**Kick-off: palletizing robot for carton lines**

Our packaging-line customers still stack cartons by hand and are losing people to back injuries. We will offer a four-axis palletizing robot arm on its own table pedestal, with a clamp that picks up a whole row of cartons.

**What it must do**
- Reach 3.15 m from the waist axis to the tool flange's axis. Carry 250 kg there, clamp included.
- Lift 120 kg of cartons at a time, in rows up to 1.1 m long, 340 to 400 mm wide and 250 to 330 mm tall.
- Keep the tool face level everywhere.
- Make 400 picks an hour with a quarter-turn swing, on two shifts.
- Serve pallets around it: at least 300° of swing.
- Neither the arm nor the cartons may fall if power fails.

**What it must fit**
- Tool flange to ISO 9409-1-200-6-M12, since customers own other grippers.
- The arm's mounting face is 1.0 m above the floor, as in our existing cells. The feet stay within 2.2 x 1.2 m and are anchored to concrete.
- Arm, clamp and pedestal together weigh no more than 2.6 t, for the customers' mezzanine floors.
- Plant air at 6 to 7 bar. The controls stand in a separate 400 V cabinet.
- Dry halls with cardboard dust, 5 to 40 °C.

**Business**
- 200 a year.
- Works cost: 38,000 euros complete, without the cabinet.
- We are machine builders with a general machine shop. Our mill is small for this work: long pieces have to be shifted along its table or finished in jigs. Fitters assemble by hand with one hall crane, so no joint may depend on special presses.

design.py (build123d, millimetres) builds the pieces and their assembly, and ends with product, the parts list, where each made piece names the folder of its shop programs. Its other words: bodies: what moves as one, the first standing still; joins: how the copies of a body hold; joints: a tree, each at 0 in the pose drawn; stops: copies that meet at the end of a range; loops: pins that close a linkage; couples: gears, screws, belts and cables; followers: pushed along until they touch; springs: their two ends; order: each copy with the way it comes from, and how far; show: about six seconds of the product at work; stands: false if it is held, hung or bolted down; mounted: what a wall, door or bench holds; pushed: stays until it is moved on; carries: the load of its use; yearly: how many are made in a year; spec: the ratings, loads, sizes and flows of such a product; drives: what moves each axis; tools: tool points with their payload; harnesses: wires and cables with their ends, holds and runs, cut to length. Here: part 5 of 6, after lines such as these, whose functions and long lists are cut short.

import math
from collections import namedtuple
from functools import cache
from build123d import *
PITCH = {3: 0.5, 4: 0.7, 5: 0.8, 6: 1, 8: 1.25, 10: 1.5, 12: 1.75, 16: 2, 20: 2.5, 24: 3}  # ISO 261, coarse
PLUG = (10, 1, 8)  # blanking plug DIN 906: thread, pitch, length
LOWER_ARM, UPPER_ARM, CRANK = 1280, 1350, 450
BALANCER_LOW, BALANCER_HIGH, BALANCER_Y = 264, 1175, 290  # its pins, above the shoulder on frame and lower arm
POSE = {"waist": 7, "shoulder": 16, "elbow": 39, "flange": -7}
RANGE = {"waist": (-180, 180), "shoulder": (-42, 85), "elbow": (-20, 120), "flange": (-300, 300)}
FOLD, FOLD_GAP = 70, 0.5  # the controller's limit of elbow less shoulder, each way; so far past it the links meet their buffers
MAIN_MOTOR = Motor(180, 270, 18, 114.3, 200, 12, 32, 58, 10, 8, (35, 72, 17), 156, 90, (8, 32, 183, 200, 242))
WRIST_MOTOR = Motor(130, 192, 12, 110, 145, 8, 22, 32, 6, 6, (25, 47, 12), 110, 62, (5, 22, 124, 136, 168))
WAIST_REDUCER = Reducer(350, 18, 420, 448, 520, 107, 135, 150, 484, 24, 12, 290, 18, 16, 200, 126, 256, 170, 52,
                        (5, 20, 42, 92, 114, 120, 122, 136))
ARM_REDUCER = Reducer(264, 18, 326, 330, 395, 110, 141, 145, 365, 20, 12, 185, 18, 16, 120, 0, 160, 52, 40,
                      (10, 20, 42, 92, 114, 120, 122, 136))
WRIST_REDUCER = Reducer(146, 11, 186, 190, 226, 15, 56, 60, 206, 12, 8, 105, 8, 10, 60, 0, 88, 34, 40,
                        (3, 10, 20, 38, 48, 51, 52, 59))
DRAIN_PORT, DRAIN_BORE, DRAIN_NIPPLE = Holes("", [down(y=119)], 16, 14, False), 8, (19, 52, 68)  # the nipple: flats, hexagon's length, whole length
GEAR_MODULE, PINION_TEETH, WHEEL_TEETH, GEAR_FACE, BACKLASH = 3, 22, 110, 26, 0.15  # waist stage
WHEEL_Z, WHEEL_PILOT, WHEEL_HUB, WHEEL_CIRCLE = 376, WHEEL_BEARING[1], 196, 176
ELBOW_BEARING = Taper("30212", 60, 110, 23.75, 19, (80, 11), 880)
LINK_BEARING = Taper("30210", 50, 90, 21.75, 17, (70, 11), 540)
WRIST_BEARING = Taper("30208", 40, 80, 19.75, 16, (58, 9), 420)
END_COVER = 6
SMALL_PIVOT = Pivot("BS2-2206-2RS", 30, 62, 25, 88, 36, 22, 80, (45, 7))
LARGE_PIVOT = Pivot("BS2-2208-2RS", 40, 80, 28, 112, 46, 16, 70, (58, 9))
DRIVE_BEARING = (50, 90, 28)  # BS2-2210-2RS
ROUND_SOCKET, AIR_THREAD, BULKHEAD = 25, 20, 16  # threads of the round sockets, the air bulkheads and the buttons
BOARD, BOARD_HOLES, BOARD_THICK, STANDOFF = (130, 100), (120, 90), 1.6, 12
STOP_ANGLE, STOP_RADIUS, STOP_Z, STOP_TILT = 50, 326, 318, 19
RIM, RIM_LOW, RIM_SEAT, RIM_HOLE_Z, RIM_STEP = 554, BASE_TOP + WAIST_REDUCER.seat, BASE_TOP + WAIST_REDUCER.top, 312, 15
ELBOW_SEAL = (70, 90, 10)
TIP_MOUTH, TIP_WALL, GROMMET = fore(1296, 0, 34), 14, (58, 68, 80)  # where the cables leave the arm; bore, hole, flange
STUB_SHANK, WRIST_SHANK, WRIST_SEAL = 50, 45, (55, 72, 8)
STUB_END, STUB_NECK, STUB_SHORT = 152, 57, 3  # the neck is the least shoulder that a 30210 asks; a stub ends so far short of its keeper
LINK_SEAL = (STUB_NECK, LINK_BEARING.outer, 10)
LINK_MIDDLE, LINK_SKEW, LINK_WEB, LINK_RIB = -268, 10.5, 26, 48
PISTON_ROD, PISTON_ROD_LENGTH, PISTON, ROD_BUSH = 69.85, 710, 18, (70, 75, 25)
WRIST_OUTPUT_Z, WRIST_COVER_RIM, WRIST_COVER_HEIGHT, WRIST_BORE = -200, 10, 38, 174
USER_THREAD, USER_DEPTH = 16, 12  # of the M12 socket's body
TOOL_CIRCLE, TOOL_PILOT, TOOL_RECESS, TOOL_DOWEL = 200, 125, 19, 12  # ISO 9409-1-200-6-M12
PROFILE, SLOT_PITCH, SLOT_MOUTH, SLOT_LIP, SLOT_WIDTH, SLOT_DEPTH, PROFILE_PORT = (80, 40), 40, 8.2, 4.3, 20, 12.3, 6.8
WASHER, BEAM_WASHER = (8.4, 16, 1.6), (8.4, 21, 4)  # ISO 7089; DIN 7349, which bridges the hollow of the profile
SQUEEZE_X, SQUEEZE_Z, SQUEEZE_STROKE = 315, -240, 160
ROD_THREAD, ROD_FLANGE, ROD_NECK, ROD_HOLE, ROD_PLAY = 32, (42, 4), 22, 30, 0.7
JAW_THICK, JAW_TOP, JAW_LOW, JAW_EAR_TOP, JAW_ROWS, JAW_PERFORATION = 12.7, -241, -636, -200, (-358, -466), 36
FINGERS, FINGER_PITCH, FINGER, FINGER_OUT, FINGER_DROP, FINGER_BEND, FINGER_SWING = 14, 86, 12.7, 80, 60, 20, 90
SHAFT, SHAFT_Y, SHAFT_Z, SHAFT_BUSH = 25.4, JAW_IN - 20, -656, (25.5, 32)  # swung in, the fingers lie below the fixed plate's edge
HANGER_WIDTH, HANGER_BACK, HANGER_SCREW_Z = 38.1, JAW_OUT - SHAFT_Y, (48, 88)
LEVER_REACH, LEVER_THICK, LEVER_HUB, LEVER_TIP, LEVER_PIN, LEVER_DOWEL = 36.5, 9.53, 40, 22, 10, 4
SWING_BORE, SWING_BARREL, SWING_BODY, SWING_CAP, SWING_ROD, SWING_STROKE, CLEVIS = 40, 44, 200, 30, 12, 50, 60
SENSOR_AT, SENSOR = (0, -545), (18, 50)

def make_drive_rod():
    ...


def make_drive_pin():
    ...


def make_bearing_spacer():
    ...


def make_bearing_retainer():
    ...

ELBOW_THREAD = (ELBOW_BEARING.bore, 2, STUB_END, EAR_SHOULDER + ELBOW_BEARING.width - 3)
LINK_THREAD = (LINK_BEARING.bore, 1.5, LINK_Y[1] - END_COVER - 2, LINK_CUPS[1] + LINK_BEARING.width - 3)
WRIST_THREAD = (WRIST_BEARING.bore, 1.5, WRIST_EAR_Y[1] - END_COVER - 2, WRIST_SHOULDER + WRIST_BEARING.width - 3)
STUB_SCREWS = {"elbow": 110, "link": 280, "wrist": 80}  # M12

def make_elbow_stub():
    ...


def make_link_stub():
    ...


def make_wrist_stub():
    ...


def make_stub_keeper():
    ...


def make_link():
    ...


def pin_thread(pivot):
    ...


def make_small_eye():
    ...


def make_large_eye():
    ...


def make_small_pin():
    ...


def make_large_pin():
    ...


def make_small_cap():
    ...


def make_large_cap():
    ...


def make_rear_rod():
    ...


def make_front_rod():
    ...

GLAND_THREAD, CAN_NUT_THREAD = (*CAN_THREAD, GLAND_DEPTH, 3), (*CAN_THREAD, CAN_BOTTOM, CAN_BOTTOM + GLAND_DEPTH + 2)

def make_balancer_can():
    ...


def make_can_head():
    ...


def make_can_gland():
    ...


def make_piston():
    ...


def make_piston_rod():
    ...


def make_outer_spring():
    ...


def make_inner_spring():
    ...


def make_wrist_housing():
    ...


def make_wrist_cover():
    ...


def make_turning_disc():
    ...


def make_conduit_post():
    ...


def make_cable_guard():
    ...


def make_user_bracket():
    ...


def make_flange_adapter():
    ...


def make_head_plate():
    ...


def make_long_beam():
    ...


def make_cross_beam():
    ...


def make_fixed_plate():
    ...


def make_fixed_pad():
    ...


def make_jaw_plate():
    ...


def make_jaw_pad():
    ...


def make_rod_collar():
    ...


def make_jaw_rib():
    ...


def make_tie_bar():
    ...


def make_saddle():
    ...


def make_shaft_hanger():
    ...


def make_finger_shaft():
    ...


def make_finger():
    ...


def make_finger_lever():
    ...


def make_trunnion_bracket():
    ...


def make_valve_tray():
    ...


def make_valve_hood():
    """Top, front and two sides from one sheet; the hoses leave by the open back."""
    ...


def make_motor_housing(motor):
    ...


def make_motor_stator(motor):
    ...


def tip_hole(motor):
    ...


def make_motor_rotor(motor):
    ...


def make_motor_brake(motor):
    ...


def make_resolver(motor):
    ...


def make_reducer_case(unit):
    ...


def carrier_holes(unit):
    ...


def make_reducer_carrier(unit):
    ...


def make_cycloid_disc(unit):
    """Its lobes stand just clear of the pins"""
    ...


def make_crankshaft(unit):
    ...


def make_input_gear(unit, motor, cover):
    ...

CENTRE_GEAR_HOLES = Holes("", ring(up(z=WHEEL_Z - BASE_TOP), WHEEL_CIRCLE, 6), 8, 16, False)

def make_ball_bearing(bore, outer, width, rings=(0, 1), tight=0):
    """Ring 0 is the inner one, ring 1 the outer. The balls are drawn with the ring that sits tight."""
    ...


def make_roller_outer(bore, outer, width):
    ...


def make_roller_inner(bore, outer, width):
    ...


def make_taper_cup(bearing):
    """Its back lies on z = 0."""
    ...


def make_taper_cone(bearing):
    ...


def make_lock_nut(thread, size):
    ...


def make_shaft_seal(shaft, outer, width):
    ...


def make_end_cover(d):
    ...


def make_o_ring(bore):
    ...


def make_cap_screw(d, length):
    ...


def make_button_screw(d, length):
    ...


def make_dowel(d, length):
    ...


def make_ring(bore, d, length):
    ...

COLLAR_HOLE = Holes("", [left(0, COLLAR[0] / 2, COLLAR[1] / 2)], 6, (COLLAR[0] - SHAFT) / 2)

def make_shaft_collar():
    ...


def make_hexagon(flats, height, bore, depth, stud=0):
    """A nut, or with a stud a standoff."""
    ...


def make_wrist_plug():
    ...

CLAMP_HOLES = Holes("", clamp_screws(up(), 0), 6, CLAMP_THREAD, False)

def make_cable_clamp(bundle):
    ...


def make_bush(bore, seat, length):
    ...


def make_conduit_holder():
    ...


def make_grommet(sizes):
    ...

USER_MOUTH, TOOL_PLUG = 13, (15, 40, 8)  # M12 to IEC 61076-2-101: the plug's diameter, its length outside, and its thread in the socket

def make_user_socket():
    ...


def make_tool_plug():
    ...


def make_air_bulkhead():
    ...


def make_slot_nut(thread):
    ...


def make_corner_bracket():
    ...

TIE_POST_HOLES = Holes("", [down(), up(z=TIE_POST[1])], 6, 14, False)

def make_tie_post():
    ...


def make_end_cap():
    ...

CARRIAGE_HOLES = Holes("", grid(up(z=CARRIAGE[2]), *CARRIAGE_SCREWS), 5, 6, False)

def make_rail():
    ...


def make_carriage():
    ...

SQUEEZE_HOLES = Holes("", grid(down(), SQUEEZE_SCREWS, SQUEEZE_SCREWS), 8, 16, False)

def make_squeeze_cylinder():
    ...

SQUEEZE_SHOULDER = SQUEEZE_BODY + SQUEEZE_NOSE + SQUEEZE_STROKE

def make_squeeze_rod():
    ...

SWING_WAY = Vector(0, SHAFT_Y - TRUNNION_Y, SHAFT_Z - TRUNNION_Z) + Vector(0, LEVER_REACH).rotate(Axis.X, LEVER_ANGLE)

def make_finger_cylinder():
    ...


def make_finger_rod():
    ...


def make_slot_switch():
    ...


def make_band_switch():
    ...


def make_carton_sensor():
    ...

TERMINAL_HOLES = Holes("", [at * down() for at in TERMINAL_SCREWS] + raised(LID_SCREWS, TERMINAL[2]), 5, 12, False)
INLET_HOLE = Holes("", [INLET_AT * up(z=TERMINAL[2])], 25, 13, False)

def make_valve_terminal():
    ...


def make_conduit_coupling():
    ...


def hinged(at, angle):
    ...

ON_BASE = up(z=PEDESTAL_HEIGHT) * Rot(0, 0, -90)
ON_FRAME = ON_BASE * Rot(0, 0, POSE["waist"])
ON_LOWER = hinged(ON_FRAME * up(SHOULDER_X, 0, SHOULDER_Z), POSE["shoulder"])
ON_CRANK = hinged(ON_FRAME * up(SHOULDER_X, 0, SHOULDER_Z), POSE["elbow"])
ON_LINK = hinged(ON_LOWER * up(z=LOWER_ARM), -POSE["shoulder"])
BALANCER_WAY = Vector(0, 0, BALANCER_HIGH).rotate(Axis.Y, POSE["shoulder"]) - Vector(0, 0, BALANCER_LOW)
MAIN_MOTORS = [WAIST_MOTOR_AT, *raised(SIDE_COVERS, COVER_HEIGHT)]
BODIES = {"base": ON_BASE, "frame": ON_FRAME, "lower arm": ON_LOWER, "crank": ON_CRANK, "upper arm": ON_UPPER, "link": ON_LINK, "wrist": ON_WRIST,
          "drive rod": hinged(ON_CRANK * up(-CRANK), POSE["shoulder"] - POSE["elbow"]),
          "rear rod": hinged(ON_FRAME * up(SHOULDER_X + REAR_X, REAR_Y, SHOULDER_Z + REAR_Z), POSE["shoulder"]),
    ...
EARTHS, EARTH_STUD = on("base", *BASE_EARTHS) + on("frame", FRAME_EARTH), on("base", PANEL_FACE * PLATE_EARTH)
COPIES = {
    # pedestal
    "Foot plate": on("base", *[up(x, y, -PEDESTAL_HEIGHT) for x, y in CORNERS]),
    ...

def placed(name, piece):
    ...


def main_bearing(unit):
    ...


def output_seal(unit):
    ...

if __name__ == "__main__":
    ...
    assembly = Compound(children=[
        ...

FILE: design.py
        *placed("Elbow stub", make_elbow_stub()),  # Elbow stub
        *placed("Link stub", make_link_stub()),  # Link stub
        *placed("Stub keeper", make_stub_keeper()),  # Stub keeper
        *placed("Stub screw", make_cap_screw(12, STUB_SCREWS["elbow"])),  # Stub screw
        *placed("Link stub screw", make_cap_screw(12, STUB_SCREWS["link"])),  # Link stub screw
        *placed("Wrist stub screw", make_cap_screw(12, STUB_SCREWS["wrist"])),  # Wrist stub screw
        *placed("Elbow cup", make_taper_cup(ELBOW_BEARING)),  # Elbow cup
        *placed("Elbow cone", make_taper_cone(ELBOW_BEARING)),  # Elbow cone
        *placed("Elbow lock nut", make_lock_nut(ELBOW_BEARING.bore, ELBOW_BEARING.nut)),  # Elbow lock nut
        *placed("Elbow seal", make_shaft_seal(*ELBOW_SEAL)),  # Elbow seal
        *placed("Elbow cover", make_end_cover(ELBOW_BEARING.outer)),  # Elbow cover
        *placed("Stub seal", make_shaft_seal(STUB_NECK, ELBOW_BEARING.outer, END_COVER)),  # Stub seal
        *placed("Link", make_link()),  # Link
        *placed("Link cup", make_taper_cup(LINK_BEARING)),  # Link cup
        *placed("Link cone", make_taper_cone(LINK_BEARING)),  # Link cone
        *placed("Link lock nut", make_lock_nut(LINK_BEARING.bore, LINK_BEARING.nut)),  # Link lock nut
        *placed("Link cover", make_end_cover(LINK_BEARING.outer)),  # Link cover
        *placed("Link seal", make_shaft_seal(*LINK_SEAL)),  # Link seal
        *placed("Drive rod", make_drive_rod()),  # Drive rod
        *placed("Drive pin", make_drive_pin()),  # Drive pin
        *placed("Drive bearing outer", make_roller_outer(*DRIVE_BEARING)),  # Drive bearing outer
        *placed("Drive bearing inner", make_roller_inner(*DRIVE_BEARING)),  # Drive bearing inner
        *placed("Bearing spacer", make_bearing_spacer()),  # Bearing spacer
        *placed("Drive pin screw", make_cap_screw(12, 30)),  # Drive pin screw
        *placed("Bearing retainer", make_bearing_retainer()),  # Bearing retainer
        *placed("Rear rod", make_rear_rod()),  # Rear rod
        *placed("Front rod", make_front_rod()),  # Front rod
        *placed("Small pin", make_small_pin()),  # Small pin
        *placed("Small pin screw", make_cap_screw(12, SMALL_PIVOT.screw)),  # Small pin screw
        *placed("Small eye", make_small_eye()),  # Small eye
        *placed("Small cap", make_small_cap()),  # Small cap
        *placed("Small cap screw", make_button_screw(5, 12)),  # Small cap screw
        *placed("Small bearing outer", make_roller_outer(*SMALL_PIVOT[1:4])),  # Small bearing outer
        *placed("Small bearing inner", make_roller_inner(*SMALL_PIVOT[1:4])),  # Small bearing inner
        *placed("Small lock nut", make_lock_nut(SMALL_PIVOT.bore, SMALL_PIVOT.nut)),  # Small lock nut
        *placed("Large pin", make_large_pin()),  # Large pin
        *placed("Large pin screw", make_cap_screw(12, LARGE_PIVOT.screw)),  # Large pin screw
        *placed("Large eye", make_large_eye()),  # Large eye
        *placed("Large cap", make_large_cap()),  # Large cap
        *placed("Large cap screw", make_button_screw(5, 12)),  # Large cap screw
        *placed("Large bearing outer", make_roller_outer(*LARGE_PIVOT[1:4])),  # Large bearing outer
        *placed("Large bearing inner", make_roller_inner(*LARGE_PIVOT[1:4])),  # Large bearing inner
        *placed("Large lock nut", make_lock_nut(LARGE_PIVOT.bore, LARGE_PIVOT.nut)),  # Large lock nut
        *placed("Balancer can", make_balancer_can()),  # Balancer can
        *placed("Can head", make_can_head()),  # Can head
        *placed("Can gland", make_can_gland()),  # Can gland
        *placed("Rod bush", make_bush(*ROD_BUSH)),  # Rod bush
        *placed("Outer spring", make_outer_spring()),  # Outer spring
        *placed("Inner spring", make_inner_spring()),  # Inner spring
        *placed("Piston rod", make_piston_rod()),  # Piston rod
        *placed("Piston", make_piston()),  # Piston
        *placed("Piston screw", make_cap_screw(20, 50)),  # Piston screw
        *placed("Wrist housing", make_wrist_housing()),  # Wrist housing
        *placed("Wrist stub", make_wrist_stub()),  # Wrist stub
        *placed("Grommet", make_grommet(GROMMET)),  # Grommet
        *placed("Wrist cup", make_taper_cup(WRIST_BEARING)),  # Wrist cup
        *placed("Wrist cone", make_taper_cone(WRIST_BEARING)),  # Wrist cone
        *placed("Wrist lock nut", make_lock_nut(WRIST_BEARING.bore, WRIST_BEARING.nut)),  # Wrist lock nut
        *placed("Wrist seal", make_shaft_seal(*WRIST_SEAL)),  # Wrist seal
        *placed("Pivot cover", make_end_cover(WRIST_BEARING.outer)),  # Pivot cover
        *placed("Wrist reducer case", make_reducer_case(WRIST_REDUCER)),  # Wrist reducer case
        *placed("Wrist reducer carrier", make_reducer_carrier(WRIST_REDUCER)),  # Wrist reducer carrier
        *placed("Wrist reducer seal", output_seal(WRIST_REDUCER)),  # Wrist reducer seal
        *placed("Wrist reducer bearing", main_bearing(WRIST_REDUCER)),  # Wrist reducer bearing
        *placed("Wrist reducer disc", make_cycloid_disc(WRIST_REDUCER)),  # Wrist reducer disc
        *placed("Wrist reducer crankshaft", make_crankshaft(WRIST_REDUCER)),  # Wrist reducer crankshaft
        *placed("Wrist reducer input", make_input_gear(WRIST_REDUCER, WRIST_MOTOR, WRIST_COVER_HEIGHT)),  # Wrist reducer input
        *placed("Wrist gear screw", make_cap_screw(6, 12)),  # Wrist gear screw
        *placed("Wrist plug", make_wrist_plug()),  # Wrist plug
        *placed("Wrist cover", make_wrist_cover()),  # Wrist cover
        *placed("Wrist O-ring", make_o_ring(WRIST_REDUCER.carrier + 2 * WRIST_REDUCER.race + 6)),  # Wrist O-ring
        *placed("Reducer screw", make_cap_screw(8, 65)),  # Reducer screw
        *placed("Wrist motor housing", make_motor_housing(WRIST_MOTOR)),  # Wrist motor housing
        *placed("Wrist motor stator", make_motor_stator(WRIST_MOTOR)),  # Wrist motor stator
        *placed("Wrist motor brake", make_motor_brake(WRIST_MOTOR)),  # Wrist motor brake
        *placed("Wrist motor resolver", make_resolver(WRIST_MOTOR)),  # Wrist motor resolver
        *placed("Wrist motor rotor", make_motor_rotor(WRIST_MOTOR)),  # Wrist motor rotor
        *placed("Wrist motor bearing", make_ball_bearing(*WRIST_MOTOR.bearing)),  # Wrist motor bearing
        *placed("Wrist motor O-ring", make_o_ring(WRIST_MOTOR.pilot + 6)),  # Wrist motor O-ring
        *placed("Wrist motor screw", make_cap_screw(8, 25)),  # Wrist motor screw
        *placed("Turning disc", make_turning_disc()),  # Turning disc
        *placed("Disc screw", make_cap_screw(10, 40)),  # Disc screw
        *placed("Tool dowel", make_dowel(TOOL_DOWEL, 30)),  # Tool dowel
        *placed("Conduit post", make_conduit_post()),  # Conduit post
        *placed("Conduit holder", make_conduit_holder()),  # Conduit holder
        *placed("Holder screw", make_button_screw(6, 16)),  # Holder screw
        *placed("Wrist clamp", make_cable_clamp("arm")),  # Wrist clamp
        *placed("User bracket", make_user_bracket()),  # User bracket
        *placed("User socket", make_user_socket()),  # User socket
        *placed("Tool plug", make_tool_plug()),  # Tool plug
        *placed("User nut", make_hexagon(19, 3, USER_THREAD, 3)),  # User nut
        *placed("Air outlet", make_air_bulkhead()),  # Air outlet
        *placed("Guard nut", make_hexagon(10, 5.2, 6, 5.2)),  # Guard nut
        *placed("Cable guard", make_cable_guard()),  # Cable guard
        *placed("Guard screw", make_cap_screw(6, 50)),  # Guard screw
        *placed("Flange adapter", make_flange_adapter()),  # Flange adapter
        *placed("Tool screw", make_cap_screw(12, 40)),  # Tool screw
        *placed("Head plate", make_head_plate()),  # Head plate
        *placed("Neck screw", make_cap_screw(10, 40)),  # Neck screw
        *placed("Head screw", make_cap_screw(8, 30)),  # Head screw
        *placed("Long beam", make_long_beam()),  # Long beam
        *placed("Cross beam", make_cross_beam()),  # Cross beam
        *placed("Beam washer", make_ring(*BEAM_WASHER)),  # Beam washer
        *placed("Beam screw", make_cap_screw(8, 55)),  # Beam screw
        *placed("Slot nut", make_slot_nut(8)),  # Slot nut
        *placed("Corner bracket", make_corner_bracket()),  # Corner bracket
        *placed("Corner screw", make_button_screw(8, 16)),  # Corner screw
        *placed("End cap", make_end_cap()),  # End cap
        *placed("Fixed plate", make_fixed_plate()),  # Fixed plate
        *placed("Fixed pad", make_fixed_pad()),  # Fixed pad
        *placed("Washer", make_ring(*WASHER)),  # Washer
        *placed("Slot screw", make_cap_screw(8, 25)),  # Slot screw
        *placed("Plate screw", make_cap_screw(8, 30)),  # Plate screw
        *placed("Squeeze cylinder", make_squeeze_cylinder()),  # Squeeze cylinder
        *placed("Squeeze rod", make_squeeze_rod()),  # Squeeze rod
        *placed("Slot switch", make_slot_switch()),  # Slot switch
        *placed("Cylinder screw", make_cap_screw(8, 25)),  # Cylinder screw
        *placed("Rod collar", make_rod_collar()),  # Rod collar
        *placed("Rod nut", make_hexagon(24, 8, 16, 8)),  # Rod nut
        *placed("Rail", make_rail()),  # Rail
        *placed("Rail nut", make_slot_nut(5)),  # Rail nut
        *placed("Rail screw", make_cap_screw(5, 20)),  # Rail screw
        *placed("Valve tray", make_valve_tray()),  # Valve tray
        *placed("Valve hood", make_valve_hood()),  # Valve hood
        *placed("Valve terminal", make_valve_terminal()),  # Valve terminal
        *placed("Tray screw", make_cap_screw(8, 16)),  # Tray screw
        *placed("Conduit coupling", make_conduit_coupling()),  # Conduit coupling
        *placed("Terminal screw", make_button_screw(5, 12)),  # Terminal screw
        *placed("Hood screw", make_button_screw(5, 10)),  # Hood screw
        *placed("Carriage", make_carriage()),  # Carriage
        *placed("Saddle", make_saddle()),  # Saddle
        *placed("Carriage screw", make_cap_screw(5, 30)),  # Carriage screw
        *placed("Saddle screw", make_cap_screw(8, 25)),  # Saddle screw
        *placed("Jaw plate", make_jaw_plate()),  # Jaw plate
        *placed("Jaw pad", make_jaw_pad()),  # Jaw pad
        *placed("Jaw rib", make_jaw_rib()),  # Jaw rib
        *placed("Tie bar", make_tie_bar()),  # Tie bar
        *placed("Tie post", make_tie_post()),  # Tie post
        *placed("Post screw", make_button_screw(6, 20)),  # Post screw
        *placed("Rib screw", make_cap_screw(5, 16)),  # Rib screw
        *placed("Hanger screw", make_cap_screw(6, 16)),  # Hanger screw
        *placed("Hose clamp", make_cable_clamp("jaw")),  # Hose clamp
        *placed("Hose clamp screw", make_cap_screw(6, 16)),  # Hose clamp screw
        *placed("Shaft hanger", make_shaft_hanger()),  # Shaft hanger
        *placed("Hanger bush", make_bush(*SHAFT_BUSH, HANGER_WIDTH)),  # Hanger bush
        *placed("Carton sensor", make_carton_sensor()),  # Carton sensor
        *placed("Trunnion bracket", make_trunnion_bracket()),  # Trunnion bracket
        *placed("Trunnion screw", make_cap_screw(6, 16)),  # Trunnion screw
        *placed("Finger cylinder", make_finger_cylinder()),  # Finger cylinder
        *placed("Finger rod", make_finger_rod()),  # Finger rod
        *placed("Band switch", make_band_switch()),  # Band switch
        *placed("Finger shaft", make_finger_shaft()),  # Finger shaft
        *placed("Finger", make_finger()),  # Finger
        *placed("Finger screw", make_cap_screw(6, 8)),  # Finger screw
        *placed("Finger lever", make_finger_lever()),  # Finger lever
        *placed("Lever pin", make_dowel(LEVER_DOWEL, LEVER_HUB)),  # Lever pin
        *placed("Clevis pin", make_dowel(LEVER_PIN, 2 * LEVER_PIN)),  # Clevis pin
        *placed("Shaft collar", make_shaft_collar()),  # Shaft collar
        *placed("Collar screw", make_cap_screw(6, 8)),  # Collar screw
    ])


# ================================================================ the product

IRON, STEEL, STRONG, ALLOY = "ductile iron", "mild steel S235", "structural steel S355", "alloy steel 42CrMo4"
ALUMINIUM, STAINLESS, RUBBER, RACE = "aluminium 6061-T6", "stainless steel 304", "rubber NBR", "bearing steel 100Cr6"
GEAR = "case-hardening steel 16MnCr5"
WHITE, BLACK, ZINC, BRIGHT, ANODISED = "#dedbd2 paint", "#151513 paint", "zinc steel", "ground steel", "anodised aluminium"
MAIN_MOTOR_NAME = "AC servo motor 180 square, 400 V 5.5 kW, 35 N m at stall (102 peak), 20 A, to 3500 rpm, with 24 V brake, resolver and PTC thermal protector"
WRIST_MOTOR_NAME = "AC servo motor 130 square, 400 V 2 kW, 8 N m (24 peak), 4.5 A, to 3500 rpm, with 24 V brake, resolver and PTC thermal protector"
WAIST_REDUCER_NAME = "hollow cycloidal reducer, size 500, ratio 35, 4900 N m (12250 peak), with main bearings, centre gear and its bearing, seal seat and drain port"
ARM_REDUCER_NAME = "cycloidal reducer, size 700, ratio 201, 7000 N m (17500 peak), with main bearings and input gear"
WRIST_REDUCER_NAME = "cycloidal reducer, size 80, ratio 81, 780 N m (1960 peak), with main bearings and input gear"
RAIL_NAME = "profile rail and carriage 20, standard, 340 long, 17.8 kN"
SQUEEZE_NAME = "ISO air cylinder 50 x 160, magnetic piston, 1178 N at 6 bar, with push-in throttles"
SWING_NAME = "round air cylinder 40 x 50, magnetic piston, 754 N at 6 bar, with front trunnion, rod clevis and push-in throttles"
TERMINAL_NAME = "valve terminal, two bistable 5/2 solenoid valves 24 V 3 W, regulator, check valves, pressure switch and five M8 sensor inputs"
WAIST_RATIO, ARM_RATIO, WRIST_RATIO = 35, 201, 81


def made(folder, material, finish, **more):
    return {"folder": folder, "material": material, "finish": finish, **more}


def bought(name, material, finish, grams, threads=()):
    return {"bought": name, "material": material, "finish": finish, "grams": grams, **({"threads": threads} if threads else {})}


def male(d, pitch, start, end):
    return {"male": True, "d": d, "pitch": pitch, "from": [0, 0, start], "to": [0, 0, end]}


def female(*thread):
    return {**male(*thread), "male": False}


def spot(at, x=0, y=0, z=0):
    return [round(v, 4) for v in (at * Pos(x, y, z)).position]


def way(at, x=0, y=0, z=0):
    return [round(v, 7) for v in (at * Pos(x, y, z)).position - at.position]


def threads_of(holes, pitch=None):
    return [{"male": False, "d": holes.d, "pitch": pitch or PITCH[holes.d], "from": spot(at), "to": spot(at, z=-holes.depth)} for at in holes.places]


PIECES = {
    "Foot plate": made("foot_plate", STEEL, BLACK),
    "Leg": made("leg", STEEL, BLACK),
    "Front tube": made("front_tube", STEEL, BLACK),
    "Side tube": made("side_tube", STEEL, BLACK),
    "Cross tube": made("cross_tube", STEEL, BLACK),
    "Gusset": made("gusset", STEEL, BLACK),
    "Top plate": made("top_plate", STEEL, BLACK),
    "Guide sleeve": made("guide_sleeve", "steel C45", BRIGHT),
    "Base": made("base", IRON, WHITE),
    "Foundation bolt": bought("socket cap screw M24x110, class 8.8", "steel", ZINC, 545, [male(24, 3, -50, -110)]),
    "Carrier bolt": {"bought": "ISO4762 M16x65"},
    "Hatch gasket": made("hatch_gasket", RUBBER, "black rubber"),
    "Hatch cover": made("hatch_cover", STEEL, WHITE),
    "Panel gasket": made("panel_gasket", RUBBER, "black rubber"),
    "Connector plate": made("connector_plate", STEEL, ZINC),
    "Hatch screw": {"bought": "ISO7380 M6x12"},
    "Panel screw": {"bought": "ISO7380 M6x12"},
    "Power socket": bought("heavy-duty bulkhead socket, size 24 B, with gasket, six modules of 4 pins and a leading earth contact, 690 V 40 A", "aluminium", "grey paint", 260),
    "Socket screw": {"bought": "ISO4762 M4x14"},
    "Signal socket": bought("M23 panel socket, 12 pins, 160 V 8 A", "brass", "nickel", 70, [male(ROUND_SOCKET, 1.5, 0, -12)]),
    **{name: bought("push-in bulkhead fitting for hose 10, M20x1", "brass", "nickel", 70, [male(AIR_THREAD, 1, 0, -12)]) for name in ("Air inlet", "Air outlet")},
    "Air nut": bought("panel nut M20x1", "brass", "nickel", 6, [female(AIR_THREAD, 1, 0, 4)]),
    "Socket nut": bought("panel nut M25x1.5", "brass", "nickel", 10, [female(ROUND_SOCKET, 1.5, 0, 4)]),
    "Release button": bought("panel push button 16 mm, momentary, flush, 3 A", STAINLESS, "stainless steel", 14, [male(BULKHEAD, 1, 0, -15)]),
    "Panel nut": bought("hex lock nut M16x1, 19 across flats, 2.5 high", "brass", "nickel", 3, [female(BULKHEAD, 1, 0, 2.5)]),
    "Housing nut": {"bought": "ISO4032 M4"},
    "Tunnel seal": made("tunnel_seal", "foam", "black rubber"),
    "Standoff": bought("brass board pillar, 12 high, M3 stud and M3 hole", "brass", "brass", 3, [male(3, 0.5, 0, -6), female(3, 0.5, STANDOFF, STANDOFF - 8)]),
    "Board screw": {"bought": "ISO4762 M3x8"},
    "Measurement board": made("measurement_board", "FR4", "green plastic"),
    "Brake board": made("brake_board", "FR4", "green plastic"),
    "Earth lock washer": bought("toothed lock washer for M6, outside teeth", "spring steel", ZINC, 0.3),
    "Earth screw": {"bought": "ISO4762 M6x8"},
    "Earth stud": {"bought": "ISO7380 M6x20"},
    "Earth nut": {"bought": "ISO4032 M6"},
    "Stop dowel": {"bought": "ISO2338 16x70"},
    "Stop pin": made("stop_pin", ALLOY, "#76858c paint"),
    "Stop shim": bought("shim ring DIN 988 16 x 22 x 1.8", "steel", BRIGHT, 2.5),
    "Stop bracket": made("stop_bracket", STEEL, WHITE),
    "Stop screw": {"bought": "ISO4762 M10x25", "finish": WHITE},
    "Waist reducer case": bought(WAIST_REDUCER_NAME, "steel", WHITE, 56000),
    "Waist reducer carrier": bought(WAIST_REDUCER_NAME, "steel", BRIGHT, 48000, threads_of(carrier_holes(WAIST_REDUCER)) + threads_of(DRAIN_PORT, 1.5)),
    "Waist reducer seal": bought(WAIST_REDUCER_NAME, RUBBER, "black rubber", 110),
    "Waist reducer bearing": bought(WAIST_REDUCER_NAME, RACE, BRIGHT, 2600),
    "Waist reducer disc": bought(WAIST_REDUCER_NAME, RACE, "blackened steel", 12000),
    "Waist reducer crankshaft": bought(WAIST_REDUCER_NAME, "steel", BRIGHT, 1400),
    "Waist reducer input": bought(WAIST_REDUCER_NAME, "steel", BRIGHT, 8600, threads_of(CENTRE_GEAR_HOLES)),
    "Waist reducer gear bearing": bought(WAIST_REDUCER_NAME, RACE, BRIGHT, 850),
    "Tube seal": bought("rotary shaft seal 115 x 140 x 12, DIN 3760 AS, with garter spring and dust lip", RUBBER, "black rubber", 60),
    "Drain nipple": bought("long hose nipple M16x1.5 with captive seal and crimp sleeve, for hose 12", "steel", ZINC, 125, [male(16, 1.5, 0, -12)]),
    "Drain outlet": bought("oil drain quick coupling M16x1.5 with dust cap, hose tail and crimp sleeve", "steel", "black plastic", 160, [male(16, 1.5, 0, -12)]),
    "Waist O-ring": {"bought": "ORING 450x3"},
    "Waist wheel": made("waist_wheel", GEAR, BRIGHT),
    "Wheel screw": {"bought": "ISO4762 M8x35"},
    "Wheel bearing outer": bought("deep groove ball bearing 61824 C3, 120 x 150 x 16", RACE, BRIGHT, 270),
    "Wheel bearing inner": bought("deep groove ball bearing 61824 C3, 120 x 150 x 16", RACE, BRIGHT, 300),
    "Waist pinion": made("waist_pinion", GEAR, BRIGHT),
    "Pinion washer": bought("shaft end washer 9 x 42 x 8", "steel", BRIGHT, 82),
    "Gear screw": {"bought": "ISO4762 M8x20"},
    "Frame": made("frame", IRON, WHITE),
    "Case screw": {"bought": "ISO4762 M12x50", "finish": WHITE},
    "Centre tube": made("centre_tube", "steel C45", "blackened steel"),
    "Tube grommet": bought("rubber cable bush for a 102 hole, bell-mouthed", RUBBER, "black rubber", 120),
    "Trunk bracket": made("trunk_bracket", STEEL, ZINC),
    "Bracket screw": {"bought": "ISO4762 M8x16"},
    "Trunk clamp": bought("two-part cable clamp for the trunk, with tapped plate 2 x M6", "PA6", "black plastic", 110, threads_of(CLAMP_HOLES)),
    "Bonded seal": bought("bonded seal M6, 6.7 x 11 x 1, nitrile, 400 bar", "steel", ZINC, 0.4),
    "Base clamp screw": {"bought": "ISO4762 M6x25"},
    "Frame clamp screw": {"bought": "ISO4762 M6x16"},
    "Main motor housing": bought(MAIN_MOTOR_NAME, "aluminium", WHITE, 5500),
    "Main motor stator": bought(MAIN_MOTOR_NAME, "electrical steel and copper", "copper", 10500),
    "Main motor brake": bought(MAIN_MOTOR_NAME, "steel", "blackened steel", 3200),
    "Main motor resolver": bought(MAIN_MOTOR_NAME, "steel", "brass", 300),
    "Main motor rotor": bought(MAIN_MOTOR_NAME, "steel", BRIGHT, 6800, threads_of(tip_hole(MAIN_MOTOR))),
    "Main motor bearing": bought(MAIN_MOTOR_NAME, RACE, BRIGHT, 290),
    "Main motor O-ring": {"bought": "ORING 120x3"},
    "Main motor screw": {"bought": "ISO4762 M12x30", "finish": WHITE},
    "Arm reducer case": bought(ARM_REDUCER_NAME, "steel", WHITE, 27000),
    "Arm reducer carrier": bought(ARM_REDUCER_NAME, "steel", BRIGHT, 32000, threads_of(carrier_holes(ARM_REDUCER))),
    "Arm reducer seal": bought(ARM_REDUCER_NAME, RUBBER, "black rubber", 69),
    "Arm reducer bearing": bought(ARM_REDUCER_NAME, RACE, BRIGHT, 2000),
    "Arm reducer disc": bought(ARM_REDUCER_NAME, RACE, "blackened steel", 7700),
    "Arm reducer crankshaft": bought(ARM_REDUCER_NAME, "steel", BRIGHT, 1800),
    "Arm reducer input": bought(ARM_REDUCER_NAME, "steel", BRIGHT, 720),
    "Gear cover": made("gear_cover", IRON, WHITE),
    "Cover O-ring": {"bought": "ORING 332x3"},
    "Cover screw": {"bought": "ISO4762 M12x70", "finish": WHITE},
    "Oil plug": bought("magnetic oil plug M16x1.5 with captive seal, hexagon socket 8", "steel", ZINC, 28, [male(16, 1.5, 0, -12)]),
    "Drain coupling": bought("oil drain quick coupling M16x1.5 with dust cap", "steel", "black plastic", 140, [male(16, 1.5, 0, -12)]),
    "Lower arm": made("lower_arm", IRON, WHITE),
    "Crank": made("crank", IRON, WHITE),
    "Hub screw": {"bought": "ISO4762 M16x60"},
    "Crank bearing outer": bought("deep groove ball bearing 61852 C4, 260 x 320 x 28", RACE, BRIGHT, 2000),
    "Crank bearing inner": bought("deep groove ball bearing 61852 C4, 260 x 320 x 28", RACE, BRIGHT, 2300),
    "Collar seal": bought("rotary shaft seal 280 x 320 x 16", RUBBER, "black rubber", 130),
    "Spigot seal": bought("rotary shaft seal 260 x 300 x 16", RUBBER, "black rubber", 120),
    "Blanking plug": bought("blanking plug M10x1, hexagon socket 5, DIN 906", "steel", ZINC, 4, [male(*PLUG[:2], 0, -PLUG[2])]),
    "Buffer": bought("stop buffer 32 x 76 x 40, polyurethane 95 Shore A on a steel strip, two holes for M6", "polyurethane", "grey plastic", 200),
    "Fold buffer": bought("stop buffer 36 x 100 x 70, polyurethane 90 Shore A on a steel strip, two holes for M6", "polyurethane", "grey plastic", 420),
    "Buffer screw": {"bought": "ISO4762 M6x16"},
    "Arm clamp": bought("two-part cable clamp for the arm bundle, with tapped plate 2 x M6", "PA6", "black plastic", 120, threads_of(CLAMP_HOLES)),
    "Arm clamp screw": {"bought": "ISO4762 M6x50"},
    "Upper arm": made("upper_arm", IRON, WHITE, inside="#262422 paint"),
    "Elbow stub": made("elbow_stub", ALLOY, BRIGHT, threads=[male(*ELBOW_THREAD)]),
    "Link stub": made("link_stub", ALLOY, BRIGHT, threads=[male(*ELBOW_THREAD), male(*LINK_THREAD)]),
    "Stub keeper": made("stub_keeper", STRONG, ZINC),
    "Stub screw": {"bought": "ISO4762 M12x110"},
    "Link stub screw": {"bought": "ISO4762 M12x280"},
    "Wrist stub screw": {"bought": "ISO4762 M12x80"},
    "Elbow cup": bought("taper roller bearing 30212, 60 x 110 x 23.75", RACE, BRIGHT, 260),
    "Elbow cone": bought("taper roller bearing 30212, 60 x 110 x 23.75", RACE, BRIGHT, 550),
    "Elbow lock nut": bought("bearing lock nut KM12, M60x2", "steel", BRIGHT, 180, [female(ELBOW_BEARING.bore, 2, 0, ELBOW_BEARING.nut[1])]),
    "Elbow seal": bought("rotary shaft seal 70 x 90 x 10", RUBBER, "black rubber", 17),
    "Elbow cover": bought("sealing end cover VK 110 x 6, rubber on a steel cup", RUBBER, WHITE, 37),
    "Stub seal": bought("rotary shaft seal 57 x 110 x 6", RUBBER, "black rubber", 37),
    "Link": made("link", IRON, WHITE),
    "Link cup": bought("taper roller bearing 30210, 50 x 90 x 21.75", RACE, BRIGHT, 150),
    "Link cone": bought("taper roller bearing 30210, 50 x 90 x 21.75", RACE, BRIGHT, 330),
    "Link lock nut": bought("bearing lock nut KM10, M50x1.5", "steel", BRIGHT, 150, [female(LINK_BEARING.bore, 1.5, 0, LINK_BEARING.nut[1])]),
    "Link cover": bought("sealing end cover VK 90 x 6, rubber on a steel cup", RUBBER, WHITE, 26),
    "Link seal": bought("rotary shaft seal 57 x 90 x 10", RUBBER, "black rubber", 24),
    "Drive rod": made("drive_rod", IRON, WHITE),
    "Drive pin": made("drive_pin", ALLOY, BRIGHT),
    "Drive bearing outer": bought("sealed spherical roller bearing BS2-2210-2RS, 50 x 90 x 28", RACE, BRIGHT, 300),
    "Drive bearing inner": bought("sealed spherical roller bearing BS2-2210-2RS, 50 x 90 x 28", RACE, BRIGHT, 400),
    "Bearing spacer": made("bearing_spacer", STRONG, WHITE),
    "Drive pin screw": {"bought": "ISO4762 M12x30", "finish": WHITE},
    "Bearing retainer": made("bearing_retainer", STRONG, BRIGHT),
    "Rear rod": made("rear_rod", STRONG, WHITE),
    "Front rod": made("front_rod", STRONG, WHITE),
    "Small pin": made("small_pin", ALLOY, BRIGHT, threads=[male(*pin_thread(SMALL_PIVOT))]),
    "Small pin screw": {"bought": "ISO4762 M12x80"},
    "Small eye": made("small_eye", "cast steel", WHITE),
    "Small cap": made("small_cap", ALUMINIUM, WHITE),
    "Small cap screw": {"bought": "ISO7380 M5x12", "finish": WHITE},
    "Small bearing outer": bought("sealed spherical roller bearing BS2-2206-2RS, 30 x 62 x 25", RACE, BRIGHT, 150),
    "Small bearing inner": bought("sealed spherical roller bearing BS2-2206-2RS, 30 x 62 x 25", RACE, BRIGHT, 190),
    "Small lock nut": bought("bearing lock nut KM6, M30x1.5", "steel", BRIGHT, 42, [female(SMALL_PIVOT.bore, 1.5, 0, SMALL_PIVOT.nut[1])]),
    "Large pin": made("large_pin", ALLOY, BRIGHT, threads=[male(*pin_thread(LARGE_PIVOT))]),
    "Large pin screw": {"bought": "ISO4762 M12x70"},
    "Large eye": made("large_eye", "cast steel", WHITE),
    "Large cap": made("large_cap", ALUMINIUM, WHITE),
    "Large cap screw": {"bought": "ISO7380 M5x12", "finish": WHITE},
    "Large bearing outer": bought("sealed spherical roller bearing BS2-2208-2RS, 40 x 80 x 28", RACE, BRIGHT, 260),
    "Large bearing inner": bought("sealed spherical roller bearing BS2-2208-2RS, 40 x 80 x 28", RACE, BRIGHT, 340),
    "Large lock nut": bought("bearing lock nut KM8, M40x1.5", "steel", BRIGHT, 90, [female(LARGE_PIVOT.bore, 1.5, 0, LARGE_PIVOT.nut[1])]),
    "Balancer can": made("balancer_can", STRONG, WHITE, threads=[female(*CAN_NUT_THREAD)]),
    "Can head": made("can_head", "cast steel", WHITE),
    "Can gland": made("can_gland", STRONG, WHITE, threads=[male(*GLAND_THREAD)]),
    "Rod bush": bought("wrapped plain bush 70 x 75 x 25, PTFE lined", "bronze", "bronze", 110),
    "Outer spring": made("outer_spring", "spring steel", "blackened steel"),
    "Inner spring": made("inner_spring", "spring steel", "blackened steel"),
    "Piston rod": made("piston_rod", STRONG, "chrome"),
    "Piston": made("piston", "cast iron", BRIGHT),
    "Piston screw": {"bought": "ISO4762 M20x50"},
    "Wrist housing": made("wrist_housing", IRON, WHITE),
    "Wrist stub": made("wrist_stub", ALLOY, BRIGHT, threads=[male(*WRIST_THREAD)]),
    "Grommet": bought("rubber cable bush for a 68 hole, bell-mouthed", RUBBER, "black rubber", 72),
    "Wrist cup": bought("taper roller bearing 30208, 40 x 80 x 19.75", RACE, BRIGHT, 130),
    "Wrist cone": bought("taper roller bearing 30208, 40 x 80 x 19.75", RACE, BRIGHT, 260),
    "Wrist lock nut": bought("bearing lock nut KM8, M40x1.5", "steel", BRIGHT, 90, [female(WRIST_BEARING.bore, 1.5, 0, WRIST_BEARING.nut[1])]),
    "Wrist seal": bought("rotary shaft seal 55 x 72 x 8", RUBBER, "black rubber", 13),
    "Pivot cover": bought("sealing end cover VK 80 x 6, rubber on a steel cup", RUBBER, WHITE, 21),
    "Wrist reducer case": bought(WRIST_REDUCER_NAME, "steel", WHITE, 6600),
    "Wrist reducer carrier": bought(WRIST_REDUCER_NAME, "steel", BRIGHT, 4600, threads_of(carrier_holes(WRIST_REDUCER))),
    "Wrist reducer seal": bought(WRIST_REDUCER_NAME, RUBBER, "black rubber", 22),
    "Wrist reducer bearing": bought(WRIST_REDUCER_NAME, RACE, BRIGHT, 310),
    "Wrist reducer disc": bought(WRIST_REDUCER_NAME, RACE, "blackened steel", 720),
    "Wrist reducer crankshaft": bought(WRIST_REDUCER_NAME, "steel", BRIGHT, 200),
    "Wrist reducer input": bought(WRIST_REDUCER_NAME, "steel", BRIGHT, 150),
    "Wrist gear screw": {"bought": "ISO4762 M6x12"},
    "Wrist plug": bought("oil plug M10x1 with captive seal, hexagon socket 5", "steel", ZINC, 7, [male(10, 1, 0, -8)]),
    "Wrist cover": made("wrist_cover", ALUMINIUM, WHITE),
    "Wrist O-ring": {"bought": "ORING 174x3"},
    "Reducer screw": {"bought": "ISO4762 M8x65", "finish": WHITE},
    "Wrist motor housing": bought(WRIST_MOTOR_NAME, "aluminium", WHITE, 2100),
    "Wrist motor stator": bought(WRIST_MOTOR_NAME, "electrical steel and copper", "copper", 3600),
    "Wrist motor brake": bought(WRIST_MOTOR_NAME, "steel", "blackened steel", 1300),
    "Wrist motor resolver": bought(WRIST_MOTOR_NAME, "steel", "brass", 150),
    "Wrist motor rotor": bought(WRIST_MOTOR_NAME, "steel", BRIGHT, 2200, threads_of(tip_hole(WRIST_MOTOR))),
    "Wrist motor bearing": bought(WRIST_MOTOR_NAME, RACE, BRIGHT, 80),

    "Wrist motor O-ring": {"bought": "ORING 116x3"},
    "Wrist motor screw": {"bought": "ISO4762 M8x25", "finish": WHITE},
    "Turning disc": made("turning_disc", "steel C45", "blackened steel"),
    "Disc screw": {"bought": "ISO4762 M10x40"},
    "Tool dowel": {"bought": "ISO2338 12x30"},
    "Conduit post": made("conduit_post", STEEL, "#3c3b38 paint"),
    "Conduit holder": bought("holder for corrugated conduit NW 17, with snap lid, one screw M6", "PA6", "black plastic", 18),
    "Holder screw": {"bought": "ISO7380 M6x16"},
    "Wrist clamp": bought("two-part cable clamp for the arm bundle, with tapped plate 2 x M6", "PA6", "black plastic", 120, threads_of(CLAMP_HOLES)),
    "User bracket": made("user_bracket", STEEL, ZINC),
    "User socket": bought("M12 panel socket, A-coded, 12 pins, 30 V 1.5 A, body M16x1.5", "brass", "nickel", 20,
                          [male(USER_THREAD, 1.5, 0, -USER_DEPTH), female(12, 1, 3, USER_MOUTH)]),
    "Tool plug": bought("M12 cable plug, A-coded, 12 pins, 30 V 1.5 A", "PA6", "black plastic", 15, [male(12, 1, 0, -TOOL_PLUG[2])]),
    "User nut": bought("panel nut M16x1.5", "brass", "nickel", 3, [female(USER_THREAD, 1.5, 0, 3)]),
    "Guard nut": {"bought": "ISO4032 M6"},
    "Cable guard": made("cable_guard", STEEL, ZINC),
    "Guard screw": {"bought": "ISO4762 M6x50"},
    "Flange adapter": made("flange_adapter", ALUMINIUM, ANODISED),
    "Tool screw": {"bought": "ISO4762 M12x40"},
    "Head plate": made("head_plate", ALUMINIUM, ANODISED),
    "Neck screw": {"bought": "ISO4762 M10x40"},
    "Head screw": {"bought": "ISO4762 M8x30"},
    "Long beam": made("long_beam", "aluminium 6063-T6", ANODISED),
    "Cross beam": made("cross_beam", "aluminium 6063-T6", ANODISED),
    "Beam washer": bought("heavy washer DIN 7349 for M8, 21 x 4", "steel", ZINC, 9),
    "Beam screw": {"bought": "ISO4762 M8x55"},
    "Slot nut": bought("T-slot nut for profile, slot 8, M8, steel", "steel", ZINC, 12, [female(8, 1.25, -SLOT_LIP, 1 - SLOT_DEPTH)]),
    "Corner bracket": bought("die-cast corner bracket 40 x 40 for profile, slot 8", "aluminium", ANODISED, 55),
    "Corner screw": {"bought": "ISO7380 M8x16"},
    "End cap": bought("end cap for profile 40 x 80", "PA6", "black plastic", 14),
    "Fixed plate": made("fixed_plate", ALUMINIUM, BLACK),
    "Fixed pad": made("fixed_pad", RUBBER, "black rubber"),
    "Washer": {"bought": "ISO7089 M8"},
    "Slot screw": {"bought": "ISO4762 M8x25"},
    "Plate screw": {"bought": "ISO4762 M8x30"},
    "Squeeze cylinder": bought(SQUEEZE_NAME, "aluminium", ANODISED, 1350, threads_of(SQUEEZE_HOLES)),
    "Squeeze rod": bought(SQUEEZE_NAME, "steel", "chrome", 820, [male(16, 1.5, SQUEEZE_SHOULDER, SQUEEZE_SHOULDER + ROD_THREAD)]),
    "Slot switch": bought("magnetic cylinder sensor, 24 V PNP, with clip for a 5 mm slot, lead and M8 plug", "PA6", "black plastic", 2),
    "Cylinder screw": {"bought": "ISO4762 M8x25"},
    "Rod collar": made("rod_collar", STAINLESS, "stainless steel"),
    "Rod nut": {"bought": "ISO4035 M16x1.5"},
    "Rail": bought(RAIL_NAME, RACE, BRIGHT, 750),
    "Rail nut": bought("T-slot nut for profile, slot 8, M5, steel", "steel", ZINC, 14, [female(5, 0.8, -SLOT_LIP, 1 - SLOT_DEPTH)]),
    "Rail screw": {"bought": "ISO4762 M5x20"},
    "Valve tray": made("valve_tray", STAINLESS, "stainless steel"),
    "Valve hood": made("valve_hood", STAINLESS, "stainless steel"),
    "Valve terminal": bought(TERMINAL_NAME, "aluminium", ANODISED, 2200, threads_of(TERMINAL_HOLES) + threads_of(INLET_HOLE, 1.5)),
    "Tray screw": {"bought": "ISO4762 M8x16"},
    "Conduit coupling": bought("hybrid plug for conduit NW 17, 12 pins and one hose 10, with swivel nut M25x1.5", "PA6", "black plastic", 45,
                               [male(INLET_HOLE.d, 1.5, 0, 2 - INLET_HOLE.depth)]),
    "Terminal screw": {"bought": "ISO7380 M5x12"},
    "Hood screw": {"bought": "ISO7380 M5x10"},
    "Carriage": bought(RAIL_NAME, RACE, BRIGHT, 300, threads_of(CARRIAGE_HOLES)),
    "Saddle": made("saddle", ALUMINIUM, ANODISED),
    "Carriage screw": {"bought": "ISO4762 M5x30"},
    "Saddle screw": {"bought": "ISO4762 M8x25"},
    "Jaw plate": made("jaw_plate", ALUMINIUM, ANODISED),
    "Jaw pad": made("jaw_pad", RUBBER, "black rubber"),
    "Jaw rib": made("jaw_rib", ALUMINIUM, ANODISED),
    "Tie bar": made("tie_bar", ALUMINIUM, ANODISED),
    "Tie post": bought("hexagon spacer 13 x 60, M6 hole in both ends", "steel", ZINC, 62, threads_of(TIE_POST_HOLES)),
    "Post screw": {"bought": "ISO7380 M6x20"},
    "Rib screw": {"bought": "ISO4762 M5x16"},
    "Hanger screw": {"bought": "ISO4762 M6x16"},
    "Hose clamp": bought("two-part hose clamp, with tapped plate 2 x M6", "PA6", "black plastic", 120, threads_of(CLAMP_HOLES)),
    "Hose clamp screw": {"bought": "ISO4762 M6x16"},
    "Shaft hanger": made("shaft_hanger", ALUMINIUM, ANODISED),
    "Hanger bush": bought("sintered bronze bush for a 1 inch shaft, 32 x 38.1", "sintered bronze", "bronze", 75),
    "Carton sensor": bought("photoelectric sensor M18x1, 24 V, PNP, with M8 socket", "brass", "nickel", 60, [male(SENSOR[0], 1, 0.5, JAW_THICK)]),
    "Trunnion bracket": made("trunnion_bracket", STEEL, ZINC),
    "Trunnion screw": {"bought": "ISO4762 M6x16"},
    "Finger cylinder": bought(SWING_NAME, "stainless steel", "stainless steel", 720),
    "Finger rod": bought(SWING_NAME, "steel", "chrome", 340),
    "Band switch": {**bought("magnetic cylinder sensor, 24 V PNP, with band clip for a bore of 40, lead and M8 plug", "PA6", "black plastic", 7),
                    "flexible": True},  # its thin band is opened and laid round the barrel
    "Finger shaft": made("finger_shaft", STAINLESS, "stainless steel"),
    "Finger": made("finger", STAINLESS, "stainless steel"),
    "Finger screw": {"bought": "ISO4762 M6x8"},
    "Finger lever": made("finger_lever", STAINLESS, "stainless steel"),
    "Lever pin": {"bought": "ISO2338 4x40"},
    "Clevis pin": {"bought": "ISO2338 10x20"},
    "Shaft collar": bought("set collar for a 1 inch shaft, tapped M6", "stainless steel", "stainless steel", 92, threads_of(COLLAR_HOLE)),
    "Collar screw": {"bought": "ISO4762 M6x8"},
}


def copies(name, share=0, shares=1):
    """The names of a piece's copies, or of one equal share of them."""
    each = len(COPIES[name]) // shares
    return [f"{name}-{k + 1}" for k in range(share * each, (share + 1) * each)]


def place_of(copy):
    name, _, number = copy.rpartition("-")
    return COPIES[name][int(number) - 1][1]


def joined(name, hosts, how):
    """Joins a piece's copies, in equal shares, to these hosts."""
    return [[copy, host, how] for k, host in enumerate(hosts) for copy in copies(name, k, len(hosts))]


LEG_TOPS = ["Front tube-1", "Front tube-2"]
# Every screw, lock nut and the can's gland is fitted with threadlocker, and the centre tube with retaining compound; no join lists these
JOINS = [
    # MIG fillet and butt welds
    *joined("Leg", copies("Foot plate"), "weld"), *joined("Leg", LEG_TOPS, "weld"),
    *joined("Gusset", copies("Leg"), "weld"), *joined("Gusset", LEG_TOPS, "weld"),
    *[[tube, front, "weld"] for tube in [*copies("Side tube"), *copies("Cross tube", 1, 2), "Top plate-1"] for front in LEG_TOPS],
    *[[f"Cross tube-{k}", f"Leg-{k + far}", "weld"] for k in (1, 2) for far in (0, 2)],
    *joined("Small eye", ["Rear rod-1", "Rear rod-1", "Piston rod-1"], "weld"), *joined("Large eye", ["Front rod-1"], "weld"),
    ["Can head-1", "Balancer can-1", "weld"],
    ["Jaw pad-1", "Jaw plate-1", "glue"], ["Fixed pad-1", "Fixed plate-1", "glue"],
    *joined("Slot switch", ["Squeeze cylinder-2"], "clamp"), *joined("Band switch", copies("Finger cylinder"), "clamp"),
    *[join for name, hosts in {
        "Centre tube": ["Frame-1"], "Tube grommet": ["Centre tube-1"], "Tube seal": ["Waist reducer carrier-1"],
        "Tunnel seal": ["Base-1"], "Link seal": ["Link-1"], "Guide sleeve": ["Top plate-1"], "Stop dowel": ["Frame-1"],
        "Collar seal": ["Lower arm-1"], "Spigot seal": ["Lower arm-1"], "Crank bearing inner": ["Crank-1"],
        "Elbow stub": ["Upper arm-1"], "Link stub": ["Upper arm-1"], "Wrist stub": ["Upper arm-1"], "Grommet": ["Upper arm-1"],
        "Wheel bearing outer": ["Waist wheel-1"],
        "Elbow cup": ["Lower arm-1"], "Elbow seal": ["Lower arm-1"], "Elbow cover": ["Lower arm-1"], "Stub seal": ["Lower arm-1"],
        "Elbow cone": ["Elbow stub-1", "Link stub-1"], "Link cup": ["Link-1"], "Link cone": ["Link stub-1"], "Link cover": ["Link-1"],
        "Wrist cup": ["Wrist housing-1"], "Wrist cone": copies("Wrist stub"), "Wrist seal": ["Wrist housing-1"], "Pivot cover": ["Wrist housing-1"],
        "Drive pin": ["Crank-1", "Upper arm-1"], "Drive bearing outer": ["Drive rod-1"], "Drive bearing inner": copies("Drive pin"),
        "Bearing retainer": ["Drive rod-1"],
        "Small pin": ["Frame-1", "Link-1", "Frame-1", "Lower arm-1"], "Small bearing inner": copies("Small pin"),
        "Small bearing outer": [*copies("Small eye"), "Can head-1"],
        "Large pin": ["Link-1", "Wrist housing-1"], "Large bearing outer": copies("Large eye"), "Large bearing inner": copies("Large pin"),
        "Rod bush": ["Can gland-1"], "Tool dowel": ["Turning disc-1"], "Hanger bush": copies("Shaft hanger"),
        "End cap": ["Long beam-1", "Long beam-1", "Long beam-2", "Long beam-2", *copies("Cross beam")],
        "Lever pin": copies("Finger lever"), "Clevis pin": copies("Finger lever"),
    }.items() for join in joined(name, hosts, "press")],
]


# ---------------------------------------------------------------- joints

def pin(body, x=0, y=0, z=0, axis=(0, 1, 0)):
    return {"at": spot(BODIES[body], x, y, z), "axis": way(BODIES[body], *axis)}


def hinge(name, fixed, moves, axis=(0, 1, 0), at=(0, 0, 0), **more):
    return {"name": name, "type": "hinge", "on": fixed, "moves": moves, **pin(moves, *at, axis=axis), **more}


def slide(name, fixed, moves, axis, travel):
    return {**hinge(name, fixed, moves, axis), "type": "slide", "range": travel}


def travel_of(axis):
    return [end - POSE[axis] for end in RANGE[axis]]


def turned_to(**angles):
    """Joint values for axis angles as the controller counts them."""
    return {axis: angle - POSE[axis] for axis, angle in angles.items()}


def balancer_stroke(shoulder):
    return round((Vector(0, 0, BALANCER_HIGH).rotate(Axis.Y, shoulder) - Vector(0, 0, BALANCER_LOW)).length - BALANCER_WAY.length, 1)


UPRIGHT, LENGTHWISE = (0, 0, 1), (1, 0, 0)
# The ranges are those of the bare arm. The controller also keeps 20 to 160 degrees between the arms, and the clamp clear of arm and
# pedestal; here each of axes 2 and 3 has its whole range with the other in mid-travel and the clamp turned across
JOINTS = [
    hinge("waist", "base", "frame", UPRIGHT, (0, 0, RIM_LOW), range=travel_of("waist")),
    hinge("shoulder", "frame", "lower arm", range=travel_of("shoulder"), after=turned_to(elbow=22, flange=90)),
    hinge("elbow", "frame", "crank", range=travel_of("elbow"), after=turned_to(shoulder=RANGE["elbow"][1] - FOLD, flange=90)),
    hinge("arm pivot", "lower arm", "upper arm"), hinge("drive rod foot", "crank", "drive rod"),
    hinge("link pivot", "upper arm", "link", at=(0, LINK_MIDDLE, 0)), hinge("rear rod foot", "frame", "rear rod"),
    hinge("wrist pivot", "upper arm", "wrist"), hinge("front rod head", "link", "front rod"),
    hinge("flange", "wrist", "clamp", UPRIGHT, range=travel_of("flange")),
    hinge("balancer foot", "frame", "piston"),
    slide("balancer stroke", "piston", "can", UPRIGHT, [balancer_stroke(0) - 1, balancer_stroke(RANGE["shoulder"][1]) + 1]),
    hinge("waist wheel", "frame", "waist wheel", UPRIGHT, (0, 0, WHEEL_Z)),
    hinge("stop pin", "frame", "stop pin", UPRIGHT, range=[-STOP_TILT, STOP_TILT]),
    *[hinge(f"{axis} rotor", "wrist" if axis == "flange" else "frame", f"{axis} rotor", UPRIGHT) for axis in POSE],
    slide("squeeze", "clamp", "jaw", (0, 1, 0), [0, SQUEEZE_STROKE]),
    hinge("fingers", "jaw", "comb", LENGTHWISE, range=[0, FINGER_SWING]),
    *[joint for end in ("rear", "front") for joint in (hinge(f"{end} trunnion", "jaw", f"{end} cylinder", LENGTHWISE),
                                                       slide(f"{end} stroke", f"{end} cylinder", f"{end} clevis", UPRIGHT, [0, SWING_STROKE]))],
]
LOOPS = [{"between": ["drive rod", "upper arm"], **pin("drive rod", z=LOWER_ARM)}, {"between": ["rear rod", "link"], **pin("rear rod", z=LOWER_ARM)},
         {"between": ["front rod", "wrist"], **pin("front rod", z=UPPER_ARM)}, {"between": ["can", "lower arm"], **pin("can")},
         *[{"between": [f"{end} clevis", "comb"], **pin(f"{end} clevis", z=SWING_WAY.length, axis=LENGTHWISE)} for end in ("rear", "front")]]
COUPLES = [{"follows": "waist wheel", "drive": "waist", "ratio": -WAIST_RATIO, "between": ["Waist reducer input-1", "Waist reducer crankshaft-1"], "unit": True},
           {"follows": "waist rotor", "drive": "waist wheel", "ratio": -WHEEL_TEETH / PINION_TEETH, "between": ["Waist pinion-1", "Waist wheel-1"]},
           {"follows": "shoulder rotor", "drive": "shoulder", "ratio": ARM_RATIO, "between": ["Arm reducer input-1", "Arm reducer carrier-1"], "unit": True},
           {"follows": "elbow rotor", "drive": "elbow", "ratio": -ARM_RATIO, "between": ["Arm reducer input-2", "Arm reducer carrier-2"], "unit": True},
           {"follows": "flange rotor", "drive": "flange", "ratio": WRIST_RATIO, "between": ["Wrist reducer input-1", "Wrist reducer carrier-1"], "unit": True}]
# Torque at stall x ratio x 0.85, and no more than the reducer bears; full speed is reached only for moments of a cycle.
DRIVES = [{"joint": "waist", "by": ["Main motor stator-1", "Main motor rotor-1"], "rated": 4900, "peak": 12200, "speed": 95, "brake": True},
          {"joint": "shoulder", "by": ["Main motor stator-2", "Main motor rotor-2"], "rated": 5950, "peak": 17400, "speed": 95, "brake": True},
          {"joint": "elbow", "by": ["Main motor stator-3", "Main motor rotor-3"], "rated": 5950, "peak": 17400, "speed": 95, "brake": True},
          {"joint": "flange", "by": ["Wrist motor stator-1", "Wrist motor rotor-1"], "rated": 550, "peak": 1650, "speed": 240, "brake": True},
          # Pairs of cylinders at 5 and at 7 bar, the fingers' when swung in; each drive names only the first of its pair
          {"joint": "squeeze", "by": ["Squeeze cylinder-1", "Squeeze rod-1"], "rated": 1650, "peak": 2300, "speed": 300},
          {"joint": "fingers", "by": ["Finger cylinder-1", "Finger rod-1"], "rated": 38, "peak": 54, "speed": 240}]


# ---------------------------------------------------------------- order of assembly

def put(names, travel, toward=UPRIGHT, seen_from=None):
    """Steps for a piece's copies, or for those listed: each comes along its own z, or from the way given on a link."""
    steps = {}
    for copy in copies(names) if isinstance(names, str) else names:
        steps.setdefault(tuple(way(seen_from or place_of(copy), *toward)), []).append(copy)
    return [{"put": group, "from": list(start), "travel": travel} for start, group in steps.items()]


def led(names, seen_from, *moves):
    """One step along several moves, from the copies' places outward."""
    return [{"put": names, "path": [way(seen_from, *move) for move in moves]}]


def aside(name, steps, seen_from, toward, travel):
    return [{"group": name, "steps": steps}, *put([f"@{name}"], travel, toward, seen_from)]


def first(*names):
    return [{"put": list(names)}]


def unit(name, parts, share=0, shares=1):
    return [copy for part in parts for copy in copies(f"{name} {part}", share, shares)]


def pinned(size, *numbers):
    return [step for part in ("pin", "pin screw") for step in put([f"{size} {part}-{number}" for number in numbers], 100)]


def closed(size, share=0, shares=1):
    """The nuts and caps of a rod's eyes."""
    return [step for part in ("lock nut", "cap", "cap screw") for step in put(copies(f"{size} {part}", share, shares), 30)]


MOTOR_PARTS = ("housing", "stator", "rotor", "brake", "resolver", "bearing")
REDUCER_PARTS = ("case", "carrier", "seal", "bearing", "disc", "crankshaft")
RINGS, TAPER = ("outer", "inner"), ("cup", "cone")
DOWNWARD, LEFTWARD, RIGHTWARD, BACKWARD = (0, 0, -1), (0, 1, 0), (0, -1, 0), (-1, 0, 0)


def geared(name, share, shares, *gear):
    """Steps that put a motor's O-ring on its spigot, and these copies on its shaft."""
    return [*first(*unit(name, MOTOR_PARTS, share, shares)),
            *[step for copy in (f"{name} O-ring-{share + 1}", *gear) for step in put([copy], 90, DOWNWARD, place_of(f"{name} rotor-{share + 1}"))]]


PEDESTAL_STEPS = [
    *first(*copies("Foot plate")), *put("Leg", 100, UPRIGHT, ON_BASE), *put(copies("Cross tube", 0, 2), 800), *put("Front tube", 100), *put("Side tube", 250),
    *put(copies("Cross tube", 1, 2), 250), *put("Gusset", 150, (1, 1, 0)), *put("Top plate", 100), *put("Guide sleeve", 40)]
WAIST_STEPS = [
    *aside("waist", [*first(*unit("Waist reducer", (*REDUCER_PARTS, "input", "gear bearing"))), *put("Waist O-ring", 120), *put("Waist wheel", 60),
                     *put("Wheel screw", 60), *put(unit("Wheel bearing", RINGS), 60), *put("Frame", 300), *put("Case screw", 200), *put("Centre tube", 320),
                     *put("Tube seal", 60, DOWNWARD), *put("Tube grommet", 40), *put("Base", 200, DOWNWARD), *put("Carrier bolt", 220),
                     *put("Drain nipple", 200), *put("Drain outlet", 60),
                     *led(["Tunnel seal-1"], ON_BASE, (-100, 0, 0), (0, 0, 250)),
                     *led(["Trunk clamp-1"], ON_BASE, (-60, 0, 0), (0, 0, 250)), *put("Bonded seal", 20),
                     *put("Base clamp screw", 50)], ON_BASE, UPRIGHT, 100),
    *[step for bolt in copies("Foundation bolt") for step in put([bolt], 130)],
    *put("Stop dowel", 80, DOWNWARD), *put(["Stop shim-1"], 80), *put("Stop pin", 80), *put(["Stop shim-2"], 30, DOWNWARD),
    *put("Stop bracket", 30), *put("Stop screw", 50),
    *aside("waist motor", geared("Main motor", 0, 3, "Waist pinion-1", "Pinion washer-1", "Gear screw-1"), ON_FRAME, UPRIGHT, 700),
    *put(copies("Main motor screw", 0, 3), 320),
    *aside("trunk bracket", [*first("Trunk bracket-1"), *put(["Trunk clamp-2"], 30), *put("Frame clamp screw", 30)], ON_FRAME, UPRIGHT, 700),
    *put("Bracket screw", 40), *put([f"Earth lock washer-{len(EARTHS)}"], 40), *put([f"Earth screw-{len(EARTHS)}"], 40)]
SHOULDER_STEPS = [
    # The crank lies on its hub's face while the bearing is pressed on, over the collar seal. The outer ring then slides into the arm,
    # and a split ring behind the seal pushes that home and is drawn out sideways.
    *aside("lower arm", [*first("Lower arm-1"), *put("Spigot seal", 100),
                         *aside("crank", [*first("Crank-1"), *put("Collar seal", 100), *put(unit("Crank bearing", RINGS), 100)], ON_CRANK, RIGHTWARD, 300),
                         *put(["Blanking plug-1"], 20), *put("Buffer", 20), *put("Fold buffer", 80),
                         *put("Buffer screw", 85)], hinged(ON_FRAME, 43), UPRIGHT, 900),
    *[step for k in range(2) for step in put(unit("Arm reducer", REDUCER_PARTS, k, 2), 220)],
    *put("Cover O-ring", 80), *put("Gear cover", 100), *put("Cover screw", 100),
    *led(copies("Hub screw", 0, 2), ON_LOWER, (0, -160, 0), (0, 0, -110), (500, 0, 0)),
    *led(copies("Hub screw", 1, 2), ON_LOWER, (0, 190, 0), (0, 0, -110), (500, 0, 0)),
    *[step for k in (1, 2) for step in (
        *aside(f"side motor {k}", geared("Main motor", k, 3, f"Arm reducer input-{k}", f"Gear screw-{k + 1}"), ON_FRAME * MAIN_MOTORS[k], UPRIGHT, 120),
        *put(copies("Main motor screw", k, 3), 320))],
    *put("Oil plug", 30), *put("Drain coupling", 30)]
ELBOW_STEPS = [
    *put("Elbow seal", 90), *aside("upper arm", [*first("Upper arm-1"), *put("Grommet", 150)], ON_LOWER, UPRIGHT, 400),
    *put("Elbow stub", 160), *put("Link stub", 160),
    *put(["Stub keeper-1"], 600, BACKWARD, ON_LINK), *put("Stub screw", 130), *put(["Stub keeper-2"], 600, BACKWARD, ON_LINK), *put("Link stub screw", 300),
    *put(unit("Elbow", TAPER), 240), *put("Elbow lock nut", 220), *put("Elbow cover", 30), *put("Stub seal", 200, DOWNWARD),
    *aside("drive rod", [*first("Drive rod-1"), *put(unit("Drive bearing", RINGS), 70), *put("Bearing retainer", 50)], ON_CRANK, BACKWARD, 250),
    *put("Drive pin", 145, DOWNWARD), *put("Bearing spacer", 60), *put("Drive pin screw", 40)]
